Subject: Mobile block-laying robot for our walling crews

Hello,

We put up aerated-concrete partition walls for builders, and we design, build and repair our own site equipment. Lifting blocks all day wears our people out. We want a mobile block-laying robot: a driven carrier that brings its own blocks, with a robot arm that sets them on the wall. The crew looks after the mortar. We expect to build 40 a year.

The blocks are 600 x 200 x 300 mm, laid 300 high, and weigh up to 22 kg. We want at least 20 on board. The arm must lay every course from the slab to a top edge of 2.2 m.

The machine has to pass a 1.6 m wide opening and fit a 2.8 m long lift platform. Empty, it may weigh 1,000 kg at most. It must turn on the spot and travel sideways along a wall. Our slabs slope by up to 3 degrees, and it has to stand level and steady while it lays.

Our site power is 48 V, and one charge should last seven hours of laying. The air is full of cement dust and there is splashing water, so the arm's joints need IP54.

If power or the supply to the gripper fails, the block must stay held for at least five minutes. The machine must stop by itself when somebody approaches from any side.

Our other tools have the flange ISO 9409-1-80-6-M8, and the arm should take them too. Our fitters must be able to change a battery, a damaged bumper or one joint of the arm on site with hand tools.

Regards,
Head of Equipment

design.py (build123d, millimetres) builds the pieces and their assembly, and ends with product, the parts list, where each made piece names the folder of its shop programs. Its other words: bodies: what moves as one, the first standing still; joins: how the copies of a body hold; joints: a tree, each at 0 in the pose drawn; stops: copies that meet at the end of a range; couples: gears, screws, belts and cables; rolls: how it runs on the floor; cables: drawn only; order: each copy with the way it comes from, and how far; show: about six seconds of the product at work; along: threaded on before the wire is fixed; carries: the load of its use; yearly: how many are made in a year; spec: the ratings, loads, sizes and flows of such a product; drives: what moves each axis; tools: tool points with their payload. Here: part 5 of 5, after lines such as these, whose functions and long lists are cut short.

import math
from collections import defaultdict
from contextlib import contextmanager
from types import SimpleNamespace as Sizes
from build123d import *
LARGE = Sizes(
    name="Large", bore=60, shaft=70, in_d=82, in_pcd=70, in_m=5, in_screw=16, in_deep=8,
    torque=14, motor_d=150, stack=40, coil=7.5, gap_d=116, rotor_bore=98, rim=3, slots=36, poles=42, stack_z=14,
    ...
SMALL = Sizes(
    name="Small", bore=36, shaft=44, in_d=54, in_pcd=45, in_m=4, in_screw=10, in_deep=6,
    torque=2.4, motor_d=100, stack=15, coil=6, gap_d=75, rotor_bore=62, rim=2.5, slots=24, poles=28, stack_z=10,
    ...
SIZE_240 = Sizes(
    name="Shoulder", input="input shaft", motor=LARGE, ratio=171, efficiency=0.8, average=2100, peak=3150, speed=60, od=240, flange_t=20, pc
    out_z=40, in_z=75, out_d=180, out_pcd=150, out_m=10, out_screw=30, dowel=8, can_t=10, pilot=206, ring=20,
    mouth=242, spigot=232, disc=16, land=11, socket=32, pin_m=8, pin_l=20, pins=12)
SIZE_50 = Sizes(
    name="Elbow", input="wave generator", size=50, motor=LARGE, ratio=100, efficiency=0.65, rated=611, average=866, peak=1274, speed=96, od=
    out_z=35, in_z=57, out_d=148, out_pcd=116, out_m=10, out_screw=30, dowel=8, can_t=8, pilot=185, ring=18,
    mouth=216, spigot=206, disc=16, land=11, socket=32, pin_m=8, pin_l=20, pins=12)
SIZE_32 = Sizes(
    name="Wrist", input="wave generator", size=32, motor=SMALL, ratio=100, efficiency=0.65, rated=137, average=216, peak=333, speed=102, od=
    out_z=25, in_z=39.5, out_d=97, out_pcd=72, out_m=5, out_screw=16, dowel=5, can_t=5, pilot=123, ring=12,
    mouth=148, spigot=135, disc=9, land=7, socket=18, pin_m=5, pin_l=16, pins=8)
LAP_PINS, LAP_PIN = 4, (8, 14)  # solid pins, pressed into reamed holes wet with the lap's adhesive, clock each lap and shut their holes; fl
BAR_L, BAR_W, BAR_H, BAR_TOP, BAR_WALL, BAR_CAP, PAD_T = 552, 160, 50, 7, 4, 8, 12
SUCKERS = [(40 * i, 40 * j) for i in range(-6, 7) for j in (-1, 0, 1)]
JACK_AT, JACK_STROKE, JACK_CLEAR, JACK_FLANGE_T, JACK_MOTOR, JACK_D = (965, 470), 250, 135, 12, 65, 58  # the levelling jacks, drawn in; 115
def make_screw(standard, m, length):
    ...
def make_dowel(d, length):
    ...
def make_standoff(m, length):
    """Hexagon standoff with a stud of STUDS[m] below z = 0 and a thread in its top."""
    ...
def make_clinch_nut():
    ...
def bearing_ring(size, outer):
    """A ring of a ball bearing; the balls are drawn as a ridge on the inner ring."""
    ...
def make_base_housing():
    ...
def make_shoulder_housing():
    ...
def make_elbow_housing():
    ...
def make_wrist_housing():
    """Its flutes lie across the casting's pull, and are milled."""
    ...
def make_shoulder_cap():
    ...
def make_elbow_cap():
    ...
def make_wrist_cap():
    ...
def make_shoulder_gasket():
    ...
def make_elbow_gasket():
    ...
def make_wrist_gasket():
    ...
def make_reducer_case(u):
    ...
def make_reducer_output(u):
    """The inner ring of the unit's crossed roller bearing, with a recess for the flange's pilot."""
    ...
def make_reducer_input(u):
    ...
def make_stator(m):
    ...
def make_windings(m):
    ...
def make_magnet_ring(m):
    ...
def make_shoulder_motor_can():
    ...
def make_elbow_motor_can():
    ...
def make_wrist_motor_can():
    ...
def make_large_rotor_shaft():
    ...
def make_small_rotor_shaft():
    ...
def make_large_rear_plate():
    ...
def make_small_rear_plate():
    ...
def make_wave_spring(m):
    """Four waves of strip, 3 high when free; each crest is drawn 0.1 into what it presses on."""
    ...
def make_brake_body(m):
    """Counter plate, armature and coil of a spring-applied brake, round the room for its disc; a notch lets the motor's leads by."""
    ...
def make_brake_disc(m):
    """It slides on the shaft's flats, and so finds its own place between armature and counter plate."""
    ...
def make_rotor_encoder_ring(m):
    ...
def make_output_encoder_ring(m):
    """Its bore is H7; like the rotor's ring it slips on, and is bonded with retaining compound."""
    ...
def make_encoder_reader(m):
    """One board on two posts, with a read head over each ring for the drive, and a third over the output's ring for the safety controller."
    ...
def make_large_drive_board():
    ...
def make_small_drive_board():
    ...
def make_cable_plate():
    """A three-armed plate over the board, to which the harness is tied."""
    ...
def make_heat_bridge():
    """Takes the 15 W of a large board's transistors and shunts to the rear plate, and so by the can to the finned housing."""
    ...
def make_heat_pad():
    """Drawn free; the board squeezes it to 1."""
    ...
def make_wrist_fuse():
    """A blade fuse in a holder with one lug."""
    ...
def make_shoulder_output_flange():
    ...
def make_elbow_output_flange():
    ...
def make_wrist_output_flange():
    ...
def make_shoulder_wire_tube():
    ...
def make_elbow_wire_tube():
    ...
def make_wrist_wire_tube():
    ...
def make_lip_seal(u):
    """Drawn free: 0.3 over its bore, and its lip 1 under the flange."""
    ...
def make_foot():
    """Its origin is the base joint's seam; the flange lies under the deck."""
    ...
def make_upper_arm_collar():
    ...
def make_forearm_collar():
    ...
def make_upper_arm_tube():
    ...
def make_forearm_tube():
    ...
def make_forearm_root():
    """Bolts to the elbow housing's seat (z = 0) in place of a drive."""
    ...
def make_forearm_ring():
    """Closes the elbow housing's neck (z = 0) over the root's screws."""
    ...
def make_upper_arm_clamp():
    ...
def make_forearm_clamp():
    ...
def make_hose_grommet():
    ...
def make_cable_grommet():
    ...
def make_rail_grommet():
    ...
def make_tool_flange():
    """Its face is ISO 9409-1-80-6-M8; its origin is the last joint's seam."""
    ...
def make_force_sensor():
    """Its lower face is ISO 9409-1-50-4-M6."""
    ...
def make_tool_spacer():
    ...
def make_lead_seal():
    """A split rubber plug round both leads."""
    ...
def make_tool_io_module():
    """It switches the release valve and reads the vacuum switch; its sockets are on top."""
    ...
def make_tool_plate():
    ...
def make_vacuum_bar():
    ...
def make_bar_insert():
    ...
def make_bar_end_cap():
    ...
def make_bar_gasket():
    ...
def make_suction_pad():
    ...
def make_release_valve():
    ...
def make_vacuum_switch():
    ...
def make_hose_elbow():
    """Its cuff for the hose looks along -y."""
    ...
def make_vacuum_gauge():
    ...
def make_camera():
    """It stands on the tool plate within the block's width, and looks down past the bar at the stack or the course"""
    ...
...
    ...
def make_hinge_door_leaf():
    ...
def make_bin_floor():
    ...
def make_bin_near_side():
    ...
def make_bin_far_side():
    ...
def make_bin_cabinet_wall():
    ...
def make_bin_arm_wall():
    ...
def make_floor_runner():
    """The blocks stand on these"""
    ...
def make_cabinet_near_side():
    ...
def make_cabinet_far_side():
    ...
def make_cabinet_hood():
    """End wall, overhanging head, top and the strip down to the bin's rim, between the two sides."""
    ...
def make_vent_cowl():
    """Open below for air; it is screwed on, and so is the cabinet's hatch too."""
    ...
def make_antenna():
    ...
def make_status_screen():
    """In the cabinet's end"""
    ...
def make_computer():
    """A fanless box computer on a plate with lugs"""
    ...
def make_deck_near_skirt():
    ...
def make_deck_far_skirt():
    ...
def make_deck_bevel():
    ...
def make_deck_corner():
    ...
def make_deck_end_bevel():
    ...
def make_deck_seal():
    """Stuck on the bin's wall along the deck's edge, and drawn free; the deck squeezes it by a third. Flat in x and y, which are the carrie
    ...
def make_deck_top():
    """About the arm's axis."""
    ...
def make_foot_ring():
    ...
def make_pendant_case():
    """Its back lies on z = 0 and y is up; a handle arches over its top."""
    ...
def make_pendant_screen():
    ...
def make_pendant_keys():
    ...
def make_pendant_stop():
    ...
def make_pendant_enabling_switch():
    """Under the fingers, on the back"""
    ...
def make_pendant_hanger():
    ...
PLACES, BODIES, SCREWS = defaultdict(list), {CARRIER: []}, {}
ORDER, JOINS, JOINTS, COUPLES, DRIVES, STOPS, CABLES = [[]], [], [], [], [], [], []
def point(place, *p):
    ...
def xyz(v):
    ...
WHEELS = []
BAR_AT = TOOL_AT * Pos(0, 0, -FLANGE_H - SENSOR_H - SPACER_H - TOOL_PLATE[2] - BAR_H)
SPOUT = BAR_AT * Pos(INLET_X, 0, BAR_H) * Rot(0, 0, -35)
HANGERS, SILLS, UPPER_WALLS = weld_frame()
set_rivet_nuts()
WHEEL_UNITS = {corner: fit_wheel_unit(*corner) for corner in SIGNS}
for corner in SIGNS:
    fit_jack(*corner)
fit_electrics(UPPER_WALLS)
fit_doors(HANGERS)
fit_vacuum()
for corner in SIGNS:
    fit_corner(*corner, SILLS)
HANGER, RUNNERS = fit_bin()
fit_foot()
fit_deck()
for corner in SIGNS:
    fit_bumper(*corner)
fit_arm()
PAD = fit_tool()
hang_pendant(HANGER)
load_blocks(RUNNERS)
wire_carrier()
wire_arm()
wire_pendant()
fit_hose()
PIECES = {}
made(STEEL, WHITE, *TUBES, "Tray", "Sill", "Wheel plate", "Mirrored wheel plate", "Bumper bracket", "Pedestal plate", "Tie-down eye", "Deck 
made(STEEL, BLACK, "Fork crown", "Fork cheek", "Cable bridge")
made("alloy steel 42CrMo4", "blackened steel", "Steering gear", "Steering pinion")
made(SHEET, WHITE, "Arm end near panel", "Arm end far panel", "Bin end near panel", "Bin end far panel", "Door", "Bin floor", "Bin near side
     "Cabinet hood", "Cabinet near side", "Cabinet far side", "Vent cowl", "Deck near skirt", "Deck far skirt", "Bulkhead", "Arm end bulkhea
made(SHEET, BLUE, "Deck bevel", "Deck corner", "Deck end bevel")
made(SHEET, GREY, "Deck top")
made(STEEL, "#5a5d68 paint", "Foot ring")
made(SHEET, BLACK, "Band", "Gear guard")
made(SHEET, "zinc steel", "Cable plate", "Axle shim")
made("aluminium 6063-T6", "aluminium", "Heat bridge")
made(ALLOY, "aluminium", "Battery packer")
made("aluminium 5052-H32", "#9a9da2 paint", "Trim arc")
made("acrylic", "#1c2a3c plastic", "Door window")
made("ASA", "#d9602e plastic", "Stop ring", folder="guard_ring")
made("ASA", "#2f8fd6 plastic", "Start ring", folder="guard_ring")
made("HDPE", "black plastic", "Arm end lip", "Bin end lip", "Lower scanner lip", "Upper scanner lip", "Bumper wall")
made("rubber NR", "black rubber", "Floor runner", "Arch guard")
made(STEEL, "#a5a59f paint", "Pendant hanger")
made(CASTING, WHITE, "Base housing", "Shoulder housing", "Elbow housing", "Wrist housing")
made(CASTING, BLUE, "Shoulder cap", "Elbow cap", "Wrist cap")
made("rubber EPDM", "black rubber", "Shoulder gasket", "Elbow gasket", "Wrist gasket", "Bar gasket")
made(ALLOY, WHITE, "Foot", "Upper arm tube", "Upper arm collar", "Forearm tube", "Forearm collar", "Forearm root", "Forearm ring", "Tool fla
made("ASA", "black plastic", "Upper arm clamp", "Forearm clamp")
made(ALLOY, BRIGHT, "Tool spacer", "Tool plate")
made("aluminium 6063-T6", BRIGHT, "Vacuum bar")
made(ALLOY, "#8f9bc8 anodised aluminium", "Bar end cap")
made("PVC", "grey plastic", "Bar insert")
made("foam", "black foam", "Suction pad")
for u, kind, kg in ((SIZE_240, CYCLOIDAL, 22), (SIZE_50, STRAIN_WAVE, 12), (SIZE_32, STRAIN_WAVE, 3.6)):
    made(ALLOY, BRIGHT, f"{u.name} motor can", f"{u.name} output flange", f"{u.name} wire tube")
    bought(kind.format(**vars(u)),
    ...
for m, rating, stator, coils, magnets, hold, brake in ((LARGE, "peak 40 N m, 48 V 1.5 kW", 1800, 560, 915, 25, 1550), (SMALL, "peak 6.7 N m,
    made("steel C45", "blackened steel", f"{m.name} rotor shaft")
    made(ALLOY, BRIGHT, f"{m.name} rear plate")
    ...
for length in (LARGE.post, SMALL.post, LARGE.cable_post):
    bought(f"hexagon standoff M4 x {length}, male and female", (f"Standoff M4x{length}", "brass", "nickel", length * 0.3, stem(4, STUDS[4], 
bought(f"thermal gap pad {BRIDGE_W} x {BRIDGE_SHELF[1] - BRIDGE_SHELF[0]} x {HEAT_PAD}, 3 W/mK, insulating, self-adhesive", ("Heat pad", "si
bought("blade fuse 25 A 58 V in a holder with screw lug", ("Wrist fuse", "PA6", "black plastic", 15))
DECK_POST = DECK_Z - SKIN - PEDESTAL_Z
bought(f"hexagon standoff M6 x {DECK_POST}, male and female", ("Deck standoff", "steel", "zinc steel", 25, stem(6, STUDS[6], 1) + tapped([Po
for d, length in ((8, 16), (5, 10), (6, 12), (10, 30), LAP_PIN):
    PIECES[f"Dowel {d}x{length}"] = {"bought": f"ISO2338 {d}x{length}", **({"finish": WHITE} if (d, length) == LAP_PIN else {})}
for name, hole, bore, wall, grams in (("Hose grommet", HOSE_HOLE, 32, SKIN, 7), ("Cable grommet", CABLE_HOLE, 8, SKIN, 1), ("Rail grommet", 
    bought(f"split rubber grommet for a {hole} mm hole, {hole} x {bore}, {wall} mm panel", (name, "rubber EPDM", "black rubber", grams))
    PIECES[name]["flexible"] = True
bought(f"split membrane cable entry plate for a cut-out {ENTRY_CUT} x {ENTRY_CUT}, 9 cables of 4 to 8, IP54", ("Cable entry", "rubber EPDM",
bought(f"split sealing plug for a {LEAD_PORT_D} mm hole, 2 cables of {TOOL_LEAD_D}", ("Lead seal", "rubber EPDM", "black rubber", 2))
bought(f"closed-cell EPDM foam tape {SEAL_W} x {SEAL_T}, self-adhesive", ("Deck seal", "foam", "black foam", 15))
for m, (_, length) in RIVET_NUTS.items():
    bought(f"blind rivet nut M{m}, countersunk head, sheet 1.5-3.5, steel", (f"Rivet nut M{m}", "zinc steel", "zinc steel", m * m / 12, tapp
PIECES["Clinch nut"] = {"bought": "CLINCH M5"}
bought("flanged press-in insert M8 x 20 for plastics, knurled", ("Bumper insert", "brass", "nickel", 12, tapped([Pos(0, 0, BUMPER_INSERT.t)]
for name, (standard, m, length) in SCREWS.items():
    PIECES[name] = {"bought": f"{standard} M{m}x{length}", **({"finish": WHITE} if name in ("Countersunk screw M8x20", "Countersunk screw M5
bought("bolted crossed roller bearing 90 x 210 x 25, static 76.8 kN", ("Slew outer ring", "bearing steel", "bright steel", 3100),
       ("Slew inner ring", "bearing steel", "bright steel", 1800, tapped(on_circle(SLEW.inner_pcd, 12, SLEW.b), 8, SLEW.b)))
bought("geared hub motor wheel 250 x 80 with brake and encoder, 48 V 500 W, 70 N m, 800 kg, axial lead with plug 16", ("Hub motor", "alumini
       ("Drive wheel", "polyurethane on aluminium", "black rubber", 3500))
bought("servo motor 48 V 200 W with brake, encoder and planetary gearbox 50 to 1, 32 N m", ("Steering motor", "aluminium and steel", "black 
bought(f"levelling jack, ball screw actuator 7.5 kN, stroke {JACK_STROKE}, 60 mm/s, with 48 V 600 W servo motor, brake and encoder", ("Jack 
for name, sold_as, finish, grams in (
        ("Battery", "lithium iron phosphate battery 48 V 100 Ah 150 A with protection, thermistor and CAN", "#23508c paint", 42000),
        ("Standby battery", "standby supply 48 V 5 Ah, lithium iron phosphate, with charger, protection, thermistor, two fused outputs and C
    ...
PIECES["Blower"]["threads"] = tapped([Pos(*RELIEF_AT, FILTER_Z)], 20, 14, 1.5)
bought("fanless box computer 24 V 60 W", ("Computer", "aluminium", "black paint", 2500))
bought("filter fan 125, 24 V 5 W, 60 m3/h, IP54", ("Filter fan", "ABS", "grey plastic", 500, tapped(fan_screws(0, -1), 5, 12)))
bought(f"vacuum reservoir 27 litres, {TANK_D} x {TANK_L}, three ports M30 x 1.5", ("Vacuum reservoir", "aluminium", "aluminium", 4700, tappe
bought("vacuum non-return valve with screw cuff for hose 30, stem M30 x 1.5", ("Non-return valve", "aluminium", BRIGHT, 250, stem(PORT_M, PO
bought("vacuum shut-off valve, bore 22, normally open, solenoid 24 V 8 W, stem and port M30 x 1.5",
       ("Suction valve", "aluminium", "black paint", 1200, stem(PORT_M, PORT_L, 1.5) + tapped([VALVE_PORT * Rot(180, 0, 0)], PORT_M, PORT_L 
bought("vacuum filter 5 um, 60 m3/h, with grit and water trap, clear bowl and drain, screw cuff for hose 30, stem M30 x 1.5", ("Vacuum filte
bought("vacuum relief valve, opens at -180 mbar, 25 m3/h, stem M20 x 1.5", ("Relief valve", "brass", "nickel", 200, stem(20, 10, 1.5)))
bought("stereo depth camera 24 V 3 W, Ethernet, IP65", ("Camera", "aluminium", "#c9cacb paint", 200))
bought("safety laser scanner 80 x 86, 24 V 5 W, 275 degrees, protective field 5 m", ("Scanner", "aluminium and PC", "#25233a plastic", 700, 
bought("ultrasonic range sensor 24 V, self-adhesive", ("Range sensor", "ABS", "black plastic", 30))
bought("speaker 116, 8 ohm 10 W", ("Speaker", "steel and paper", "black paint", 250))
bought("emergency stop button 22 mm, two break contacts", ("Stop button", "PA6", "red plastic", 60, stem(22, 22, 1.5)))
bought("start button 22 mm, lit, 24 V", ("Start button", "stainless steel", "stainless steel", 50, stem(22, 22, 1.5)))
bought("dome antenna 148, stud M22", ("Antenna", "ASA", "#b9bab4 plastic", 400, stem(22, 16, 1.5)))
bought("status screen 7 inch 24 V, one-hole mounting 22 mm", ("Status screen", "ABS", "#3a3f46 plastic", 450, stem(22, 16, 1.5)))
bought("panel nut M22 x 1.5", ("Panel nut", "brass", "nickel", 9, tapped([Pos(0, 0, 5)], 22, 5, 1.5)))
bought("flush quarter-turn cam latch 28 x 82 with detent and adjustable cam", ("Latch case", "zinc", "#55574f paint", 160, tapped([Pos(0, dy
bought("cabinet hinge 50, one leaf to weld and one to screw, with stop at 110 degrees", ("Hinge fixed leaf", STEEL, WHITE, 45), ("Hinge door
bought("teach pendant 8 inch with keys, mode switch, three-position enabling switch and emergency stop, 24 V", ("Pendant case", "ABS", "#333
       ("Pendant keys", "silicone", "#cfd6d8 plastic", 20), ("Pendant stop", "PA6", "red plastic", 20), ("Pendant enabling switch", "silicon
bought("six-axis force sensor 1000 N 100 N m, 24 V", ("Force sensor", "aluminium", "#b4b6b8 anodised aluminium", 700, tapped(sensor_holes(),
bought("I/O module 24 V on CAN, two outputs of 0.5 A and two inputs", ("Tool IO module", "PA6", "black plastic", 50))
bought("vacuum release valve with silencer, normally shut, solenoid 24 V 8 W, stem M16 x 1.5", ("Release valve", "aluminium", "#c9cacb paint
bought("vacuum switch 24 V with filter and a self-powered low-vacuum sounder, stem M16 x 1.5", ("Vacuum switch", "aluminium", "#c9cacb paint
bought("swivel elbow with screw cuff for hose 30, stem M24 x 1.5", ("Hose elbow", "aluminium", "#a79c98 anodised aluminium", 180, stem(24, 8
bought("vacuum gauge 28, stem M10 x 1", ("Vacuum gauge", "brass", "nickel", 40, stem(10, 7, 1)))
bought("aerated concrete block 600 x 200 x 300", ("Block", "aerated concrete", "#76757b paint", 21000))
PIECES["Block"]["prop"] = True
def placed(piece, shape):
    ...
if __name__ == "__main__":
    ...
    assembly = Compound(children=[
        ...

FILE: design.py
        *placed("Hinge fixed leaf", make_hinge_fixed_leaf()),  # Hinge fixed leaf
        *placed("Hinge door leaf", make_hinge_door_leaf()),  # Hinge door leaf
        *placed("Door window", make_door_window()),  # Door window
        *placed("Latch case", make_latch_case()),  # Latch case
        *placed("Latch cam", make_latch_cam()),  # Latch cam
        *placed("Rail grommet", make_rail_grommet()),  # Rail grommet
        *placed("Arm end near panel", make_arm_end_near_panel()),  # Arm end near panel
        *placed("Band", make_band()),  # Band
        *placed("Trim arc", make_trim_arc()),  # Trim arc
        *placed("Start ring", make_guard_ring()),  # Start ring
        *placed("Start button", make_start_button()),  # Start button
        *placed("Panel nut", make_panel_nut()),  # Panel nut
        *placed("Arch guard", make_arch_guard()),  # Arch guard
        *placed("Range sensor", make_range_sensor()),  # Range sensor
        *placed("Arm end lip", make_arm_end_lip()),  # Arm end lip
        *placed("Bumper wall", make_bumper_wall()),  # Bumper wall
        *placed("Bumper insert", make_bumper_insert()),  # Bumper insert
        *placed("Arm end far panel", make_arm_end_far_panel()),  # Arm end far panel
        *placed("Scanner", make_scanner()),  # Scanner
        *placed("Lower scanner lip", make_lower_scanner_lip()),  # Lower scanner lip
        *placed("Upper scanner lip", make_upper_scanner_lip()),  # Upper scanner lip
        *placed("Bin end near panel", make_bin_end_near_panel()),  # Bin end near panel
        *placed("Stop ring", make_guard_ring()),  # Stop ring
        *placed("Stop button", make_stop_button()),  # Stop button
        *placed("Speaker", make_speaker()),  # Speaker
        *placed("Bin end lip", make_bin_end_lip()),  # Bin end lip
        *placed("Bin end far panel", make_bin_end_far_panel()),  # Bin end far panel
        *placed("Bin floor", make_bin_floor()),  # Bin floor
        *placed("Bin near side", make_bin_near_side()),  # Bin near side
        *placed("Bin cabinet wall", make_bin_cabinet_wall()),  # Bin cabinet wall
        *placed("Bin arm wall", make_bin_arm_wall()),  # Bin arm wall
        *placed("Bin far side", make_bin_far_side()),  # Bin far side
        *placed("Pendant hanger", make_pendant_hanger()),  # Pendant hanger
        *placed("Floor runner", make_floor_runner()),  # Floor runner
        *placed("Computer", make_computer()),  # Computer
        *placed("Cabinet hood", make_cabinet_hood()),  # Cabinet hood
        *placed("Cabinet near side", make_cabinet_near_side()),  # Cabinet near side
        *placed("Clinch nut", make_clinch_nut()),  # Clinch nut
        *placed("Cabinet far side", make_cabinet_far_side()),  # Cabinet far side
        *placed("Vent cowl", make_vent_cowl()),  # Vent cowl
        *placed("Antenna", make_antenna()),  # Antenna
        *placed("Status screen", make_status_screen()),  # Status screen
        *placed("Dowel 10x30", make_dowel(10, 30)),  # Dowel 10x30
        *placed("Foot", make_foot()),  # Foot
        *placed("Deck standoff", make_standoff(6, DECK_POST)),  # Deck standoff
        *placed("Deck top", make_deck_top()),  # Deck top
        *placed("Deck bevel", make_deck_bevel()),  # Deck bevel
        *placed("Deck corner", make_deck_corner()),  # Deck corner
        *placed("Deck end bevel", make_deck_end_bevel()),  # Deck end bevel
        *placed("Deck seal", make_deck_seal()),  # Deck seal
        *placed("Deck near skirt", make_deck_near_skirt()),  # Deck near skirt
        *placed("Deck cleat", make_deck_cleat()),  # Deck cleat
        *placed("Deck far skirt", make_deck_far_skirt()),  # Deck far skirt
        *placed("Hose grommet", make_hose_grommet()),  # Hose grommet
        *placed("Cable grommet", make_cable_grommet()),  # Cable grommet
        *placed("Foot ring", make_foot_ring()),  # Foot ring
        *placed("Base housing", make_base_housing()),  # Base housing
        *placed("Shoulder reducer case", make_reducer_case(SIZE_240)),  # Shoulder reducer case
        *placed("Shoulder reducer output", make_reducer_output(SIZE_240)),  # Shoulder reducer output
        *placed("Shoulder input shaft", make_reducer_input(SIZE_240)),  # Shoulder input shaft
        *placed("Dowel 8x16", make_dowel(8, 16)),  # Dowel 8x16
        *placed("Large rotor shaft", make_large_rotor_shaft()),  # Large rotor shaft
        *placed("Large magnet ring", make_magnet_ring(LARGE)),  # Large magnet ring
        *placed("Shoulder motor can", make_shoulder_motor_can()),  # Shoulder motor can
        *placed("Large stator", make_stator(LARGE)),  # Large stator
        *placed("Large windings", make_windings(LARGE)),  # Large windings
        *placed("Large rear plate", make_large_rear_plate()),  # Large rear plate
        *placed("Large rotor bearing outer", bearing_ring(LARGE.bearing, True)),  # Large rotor bearing outer
        *placed("Large rotor bearing inner", bearing_ring(LARGE.bearing, False)),  # Large rotor bearing inner
        *placed("Large wave spring", make_wave_spring(LARGE)),  # Large wave spring
        *placed("Large brake", make_brake_body(LARGE)),  # Large brake
        *placed("Large brake disc", make_brake_disc(LARGE)),  # Large brake disc
        *placed("Shoulder lip seal", make_lip_seal(SIZE_240)),  # Shoulder lip seal
        *placed("Shoulder output flange", make_shoulder_output_flange()),  # Shoulder output flange
        *placed("Shoulder wire tube", make_shoulder_wire_tube()),  # Shoulder wire tube
        *placed("Large tube bearing outer", bearing_ring(LARGE.tube_bearing, True)),  # Large tube bearing outer
        *placed("Large tube bearing inner", bearing_ring(LARGE.tube_bearing, False)),  # Large tube bearing inner
        *placed("Large rotor encoder ring", make_rotor_encoder_ring(LARGE)),  # Large rotor encoder ring
        *placed("Large output encoder ring", make_output_encoder_ring(LARGE)),  # Large output encoder ring
        *placed("Large encoder reader", make_encoder_reader(LARGE)),  # Large encoder reader
        *placed("Heat bridge", make_heat_bridge()),  # Heat bridge
        *placed("Heat pad", make_heat_pad()),  # Heat pad
        *placed("Standoff M4x45", make_standoff(4, 45)),  # Standoff M4x45
        *placed("Large drive board", make_large_drive_board()),  # Large drive board
        *placed("Standoff M4x25", make_standoff(4, 25)),  # Standoff M4x25
        *placed("Cable plate", make_cable_plate()),  # Cable plate
        *placed("Wrist fuse", make_wrist_fuse()),  # Wrist fuse
        *placed("Shoulder housing", make_shoulder_housing()),  # Shoulder housing
        *placed("Upper arm tube", make_upper_arm_tube()),  # Upper arm tube
        *placed("Upper arm collar", make_upper_arm_collar()),  # Upper arm collar
        *placed("Dowel 8x14", make_dowel(*LAP_PIN)),  # Dowel 8x14
        *placed("Upper arm clamp", make_upper_arm_clamp()),  # Upper arm clamp
        *placed("Elbow housing", make_elbow_housing()),  # Elbow housing
        *placed("Elbow reducer case", make_reducer_case(SIZE_50)),  # Elbow reducer case
        *placed("Elbow reducer output", make_reducer_output(SIZE_50)),  # Elbow reducer output
        *placed("Elbow wave generator", make_reducer_input(SIZE_50)),  # Elbow wave generator
        *placed("Elbow motor can", make_elbow_motor_can()),  # Elbow motor can
        *placed("Elbow lip seal", make_lip_seal(SIZE_50)),  # Elbow lip seal
        *placed("Elbow output flange", make_elbow_output_flange()),  # Elbow output flange
        *placed("Elbow wire tube", make_elbow_wire_tube()),  # Elbow wire tube
        *placed("Forearm root", make_forearm_root()),  # Forearm root
        *placed("Forearm ring", make_forearm_ring()),  # Forearm ring
        *placed("Forearm tube", make_forearm_tube()),  # Forearm tube
        *placed("Forearm collar", make_forearm_collar()),  # Forearm collar
        *placed("Forearm clamp", make_forearm_clamp()),  # Forearm clamp
        *placed("Wrist housing", make_wrist_housing()),  # Wrist housing
        *placed("Wrist reducer case", make_reducer_case(SIZE_32)),  # Wrist reducer case
        *placed("Wrist reducer output", make_reducer_output(SIZE_32)),  # Wrist reducer output
        *placed("Wrist wave generator", make_reducer_input(SIZE_32)),  # Wrist wave generator
        *placed("Dowel 5x10", make_dowel(5, 10)),  # Dowel 5x10
        *placed("Small rotor shaft", make_small_rotor_shaft()),  # Small rotor shaft
        *placed("Small magnet ring", make_magnet_ring(SMALL)),  # Small magnet ring
        *placed("Wrist motor can", make_wrist_motor_can()),  # Wrist motor can
        *placed("Small stator", make_stator(SMALL)),  # Small stator
        *placed("Small windings", make_windings(SMALL)),  # Small windings
        *placed("Small rear plate", make_small_rear_plate()),  # Small rear plate
        *placed("Small rotor bearing outer", bearing_ring(SMALL.bearing, True)),  # Small rotor bearing outer
        *placed("Small rotor bearing inner", bearing_ring(SMALL.bearing, False)),  # Small rotor bearing inner
        *placed("Small wave spring", make_wave_spring(SMALL)),  # Small wave spring
        *placed("Small brake", make_brake_body(SMALL)),  # Small brake
        *placed("Small brake disc", make_brake_disc(SMALL)),  # Small brake disc
        *placed("Wrist lip seal", make_lip_seal(SIZE_32)),  # Wrist lip seal
        *placed("Wrist output flange", make_wrist_output_flange()),  # Wrist output flange
        *placed("Wrist wire tube", make_wrist_wire_tube()),  # Wrist wire tube
        *placed("Small tube bearing outer", bearing_ring(SMALL.tube_bearing, True)),  # Small tube bearing outer
        *placed("Small tube bearing inner", bearing_ring(SMALL.tube_bearing, False)),  # Small tube bearing inner
        *placed("Small rotor encoder ring", make_rotor_encoder_ring(SMALL)),  # Small rotor encoder ring
        *placed("Small output encoder ring", make_output_encoder_ring(SMALL)),  # Small output encoder ring
        *placed("Small encoder reader", make_encoder_reader(SMALL)),  # Small encoder reader
        *placed("Standoff M4x30", make_standoff(4, 30)),  # Standoff M4x30
        *placed("Small drive board", make_small_drive_board()),  # Small drive board
        *placed("Shoulder gasket", make_shoulder_gasket()),  # Shoulder gasket
        *placed("Shoulder cap", make_shoulder_cap()),  # Shoulder cap
        *placed("Elbow gasket", make_elbow_gasket()),  # Elbow gasket
        *placed("Elbow cap", make_elbow_cap()),  # Elbow cap
        *placed("Wrist gasket", make_wrist_gasket()),  # Wrist gasket
        *placed("Wrist cap", make_wrist_cap()),  # Wrist cap
        *placed("Tool flange", make_tool_flange()),  # Tool flange
        *placed("Force sensor", make_force_sensor()),  # Force sensor
        *placed("Dowel 6x12", make_dowel(6, 12)),  # Dowel 6x12
        *placed("Tool spacer", make_tool_spacer()),  # Tool spacer
        *placed("Lead seal", make_lead_seal()),  # Lead seal
        *placed("Tool IO module", make_tool_io_module()),  # Tool IO module
        *placed("Tool plate", make_tool_plate()),  # Tool plate
        *placed("Camera", make_camera()),  # Camera
        *placed("Vacuum bar", make_vacuum_bar()),  # Vacuum bar
        *placed("Bar insert", make_bar_insert()),  # Bar insert
        *placed("Bar gasket", make_bar_gasket()),  # Bar gasket
        *placed("Bar end cap", make_bar_end_cap()),  # Bar end cap
        *placed("Suction pad", make_suction_pad()),  # Suction pad
        *placed("Hose elbow", make_hose_elbow()),  # Hose elbow
        *placed("Vacuum gauge", make_vacuum_gauge()),  # Vacuum gauge
        *placed("Release valve", make_release_valve()),  # Release valve
        *placed("Vacuum switch", make_vacuum_switch()),  # Vacuum switch
        *placed("Pendant case", make_pendant_case()),  # Pendant case
        *placed("Pendant screen", make_pendant_screen()),  # Pendant screen
        *placed("Pendant keys", make_pendant_keys()),  # Pendant keys
        *placed("Pendant stop", make_pendant_stop()),  # Pendant stop
        *placed("Pendant enabling switch", make_pendant_enabling_switch()),  # Pendant enabling switch
        *placed("Block", make_block()),  # Block
        *placed("Button screw M4x8", make_screw("ISO7380", 4, 8)),  # Button screw M4x8
        *placed("Button screw M5x10", make_screw("ISO7380", 5, 10)),  # Button screw M5x10
        *placed("Button screw M5x16", make_screw("ISO7380", 5, 16)),  # Button screw M5x16
        *placed("Button screw M5x20", make_screw("ISO7380", 5, 20)),  # Button screw M5x20
        *placed("Cap screw M10x30", make_screw("ISO4762", 10, 30)),  # Cap screw M10x30
        *placed("Cap screw M10x45", make_screw("ISO4762", 10, 45)),  # Cap screw M10x45
        *placed("Cap screw M12x40", make_screw("ISO4762", 12, 40)),  # Cap screw M12x40
        *placed("Cap screw M3x12", make_screw("ISO4762", 3, 12)),  # Cap screw M3x12

        *placed("Cap screw M3x16", make_screw("ISO4762", 3, 16)),  # Cap screw M3x16
        *placed("Cap screw M3x20", make_screw("ISO4762", 3, 20)),  # Cap screw M3x20
        *placed("Cap screw M4x10", make_screw("ISO4762", 4, 10)),  # Cap screw M4x10
        *placed("Cap screw M4x20", make_screw("ISO4762", 4, 20)),  # Cap screw M4x20
        *placed("Cap screw M4x35", make_screw("ISO4762", 4, 35)),  # Cap screw M4x35
        *placed("Cap screw M4x45", make_screw("ISO4762", 4, 45)),  # Cap screw M4x45
        *placed("Cap screw M4x8", make_screw("ISO4762", 4, 8)),  # Cap screw M4x8
        *placed("Cap screw M5x16", make_screw("ISO4762", 5, 16)),  # Cap screw M5x16
        *placed("Cap screw M5x20", make_screw("ISO4762", 5, 20)),  # Cap screw M5x20
        *placed("Cap screw M5x25", make_screw("ISO4762", 5, 25)),  # Cap screw M5x25
        *placed("Cap screw M5x45", make_screw("ISO4762", 5, 45)),  # Cap screw M5x45
        *placed("Cap screw M6x16", make_screw("ISO4762", 6, 16)),  # Cap screw M6x16
        *placed("Cap screw M6x20", make_screw("ISO4762", 6, 20)),  # Cap screw M6x20
        *placed("Cap screw M6x45", make_screw("ISO4762", 6, 45)),  # Cap screw M6x45
        *placed("Cap screw M8x160", make_screw("ISO4762", 8, 160)),  # Cap screw M8x160
        *placed("Cap screw M8x20", make_screw("ISO4762", 8, 20)),  # Cap screw M8x20
        *placed("Cap screw M8x25", make_screw("ISO4762", 8, 25)),  # Cap screw M8x25
        *placed("Cap screw M8x30", make_screw("ISO4762", 8, 30)),  # Cap screw M8x30
        *placed("Cap screw M8x40", make_screw("ISO4762", 8, 40)),  # Cap screw M8x40
        *placed("Cap screw M8x50", make_screw("ISO4762", 8, 50)),  # Cap screw M8x50
        *placed("Countersunk screw M5x16", make_screw("ISO10642", 5, 16)),  # Countersunk screw M5x16
        *placed("Countersunk screw M6x16", make_screw("ISO10642", 6, 16)),  # Countersunk screw M6x16
        *placed("Countersunk screw M6x20", make_screw("ISO10642", 6, 20)),  # Countersunk screw M6x20
        *placed("Countersunk screw M8x20", make_screw("ISO10642", 8, 20)),  # Countersunk screw M8x20
        *placed("Set screw M6x8", make_screw("ISO4026", 6, 8)),  # Set screw M6x8
    ])

STEERING, JACKS = ([joint["name"] for joint in JOINTS if joint["name"].endswith(kind)] for kind in ("steering", "jack"))
CARRY = {"base": -90, "tool roll": 90, "shoulder": 0, "elbow": 0, "wrist pitch": 0, "wrist turn": 0, **dict.fromkeys(JACKS, JACK_CLEAR)}
SHOW = [
    {"move": {**CARRY, "elbow": 10, "wrist pitch": -10}, "seconds": 2.3},
    {"move": {**CARRY, "shoulder": -10, "elbow": 5, "wrist pitch": 30, "wrist turn": 20}, "seconds": 0.6},
    {"move": {**CARRY, "shoulder": -42, "elbow": 0, "wrist pitch": 42}, "seconds": 0.9},
    {"move": {**CARRY, **dict.fromkeys(STEERING, 70)}, "seconds": 0.9},
    {"move": {"base": 0, "tool roll": 0, **dict.fromkeys(JACKS + STEERING, 0)}, "seconds": 2.3},
    {"move": {"roll": 600}, "seconds": 1}]

product = {
    "name": "Mobile block-laying robot",
    "yearly": 40,
    "pieces": PIECES,
    "bodies": BODIES,
    "joins": JOINS,
    "joints": JOINTS,
    "stops": STOPS,
    "couples": COUPLES,
    "drives": DRIVES,
    "rolls": {"along": [1, 0, 0], "wheels": WHEELS},
    "tools": [{"on": PAD, "at": xyz(point(BAR_AT, 0, 0, -PAD_T)), "payload_kg": 22}],
    "carries": [{"on": RUNNERS, "newtons": 4900}],
    # Rails
    #   48 V: two batteries side by side, and the charge socket (16 mm2) -> main switch and its two fuses -> contactors and fuse block; red and black cores of 25 mm2
    #     each battery reports to the robot controller by CAN, and the block is set down before its protection cuts out
    #   48 V unswitched, fuse 60 A: converter (12 A, fuse 15 A), blower (12 A, fuse 30 A), safety relay and the standby battery's charger (fuses 10 A), so that a stop doesn't drop the block
    #   48 V standby, 240 Wh: standby battery -> hold pump (3 A) and brake release (4 A); no block is lifted unless it reports full
    #   48 V drives, fuse 150 A, behind both contactors in series; the first closes, the precharge relay bridges the second (4.8 A) until the bus stands at 90%, then that closes
    #     the arm: fuse 80 A, cores of 16 mm2 with ring lugs on terminals for 85 A; the controller paces the six axes together so that they draw 60 A at length and 100 A for 2 s, never their summed ratings
    #     the wrist: its own fuse of 25 A at the elbow, cores of 4 mm2 with ring lugs on terminals for 50 A; paced to 20 A at length and 30 A for 2 s
    #     four wheel drivers and the jack driver (25 A and a fuse of 30 A each, 6 mm2), which don't run while the arm lays
    #     brake chopper (fuse 80 A, 16 mm2): it holds the bus to 58 V, also with the contactors open
    #   48 V safe rail, 6 A, yellow: safety relay -> the brake coils and gate drivers' enable of all six joints, and the brakes and safe torque off of wheel and jack drivers
    #   48 V release, yellow: brake release -> one core for each joint, and the release inputs of wheel and jack drivers; it frees the chosen brakes with all other power off, and enables no drive
    #     in the arm's yellow cable each release core moves up one pin from board to board, and each board takes the first
    #   24 V, 20 A: converter -> robot controller, safety controller, computer and two fans; the robot controller passes it on in the grey bus cables (CAN and 24 V, 4 A)
    # In each joint, on its drive board
    #   motor: three half bridges, three orange cores (large: 4 mm2, 31 A, 51 A for seconds, field weakening above 1000 rpm; small: 1 mm2, 9 A, 19 A);
    #   brake, black lead: fed through diodes by the safe rail or by its release core, with a low-side switch for the processor and another for the release core
    #   both encoders: one reader at 5 V, grey lead; its safety channel takes 24 V, and passes the board on bare tracks to the safety bus in the yellow cable
    # On the carrier
    #   hub motor and steering motor, each with brake and encoder: the corner's wheel driver; four jacks: the jack driver; one orange hybrid cable each
    #   two stop buttons, the pendant's stop and enabling switch, two start buttons, two scanners, four range sensors and the arm's safety bus: safety controller
    #     a stop brakes the drives for 0.5 s at most; then the safety relay cuts the safe rail, so that every brake closes whatever the bus holds, and both contactors drop
    #   the pendant's screen and keys, the scanners' scans, tilt sensor, speaker, the blower's control and the suction valve: robot controller; antenna and status screen: computer
    # On the tool
    #   force sensor and I/O module: a bus cable each from the last joint; the module drives the release valve, and reads the vacuum switch, which must show 150 mbar before a lift
    #   camera: computer, by the black cable beside the hose
    # Air: pad -> bar -> hose -> filter and trap -> suction valve -> reservoir -> non-return valve -> blower, with its relief valve -> silencer -> hose -> out under the deck
    #   At 80% of its speed the blower takes 560 W at most and would reach 256 mbar; the relief valve holds it to 180, where 22 m3/h cool it and the pad holds 565 N, 2.7 times a block
    #   Without power the suction valve is open and the other valves are shut; the hold pump, behind a non-return valve of its own, starts by itself at 150 mbar
    #     and keeps that for over an hour against a seepage of 1.5 m3/h and three uncovered cells (6.9 m3/h together): 430 N, twice a block, for the 300 s of EN 13155
    #   To let go, the suction valve shuts and the release valve vents the 6 litres of bar and hose in 0.4 s
    "cables": CABLES,
    "order": ORDER[0],
    "show": SHOW,
    "spec": {
        "grams": 780000,
        "volts": 48, "watts": 1200, "run_hours": 7,  # on average: blower 550 W at 80% of its speed, arm 450, controls 150, travel 50; 90% of 9.6 kWh
        # The blower sucks: 0.18 bar is below the air outside
        "flows": [{"of": "air", "bar": 0.18, "in": xyz(point(BAR_AT, *SUCKERS[0], -PAD_T / 2)), "out": xyz(point(SPOUT, 0, -20, 62)), "bore": 2}],
        "mates": [["Tool flange-1", "PCD 80"]],
        "loads": [{"on": PAD, "newtons": 220, "way": [0, 0, -1]}]},
}
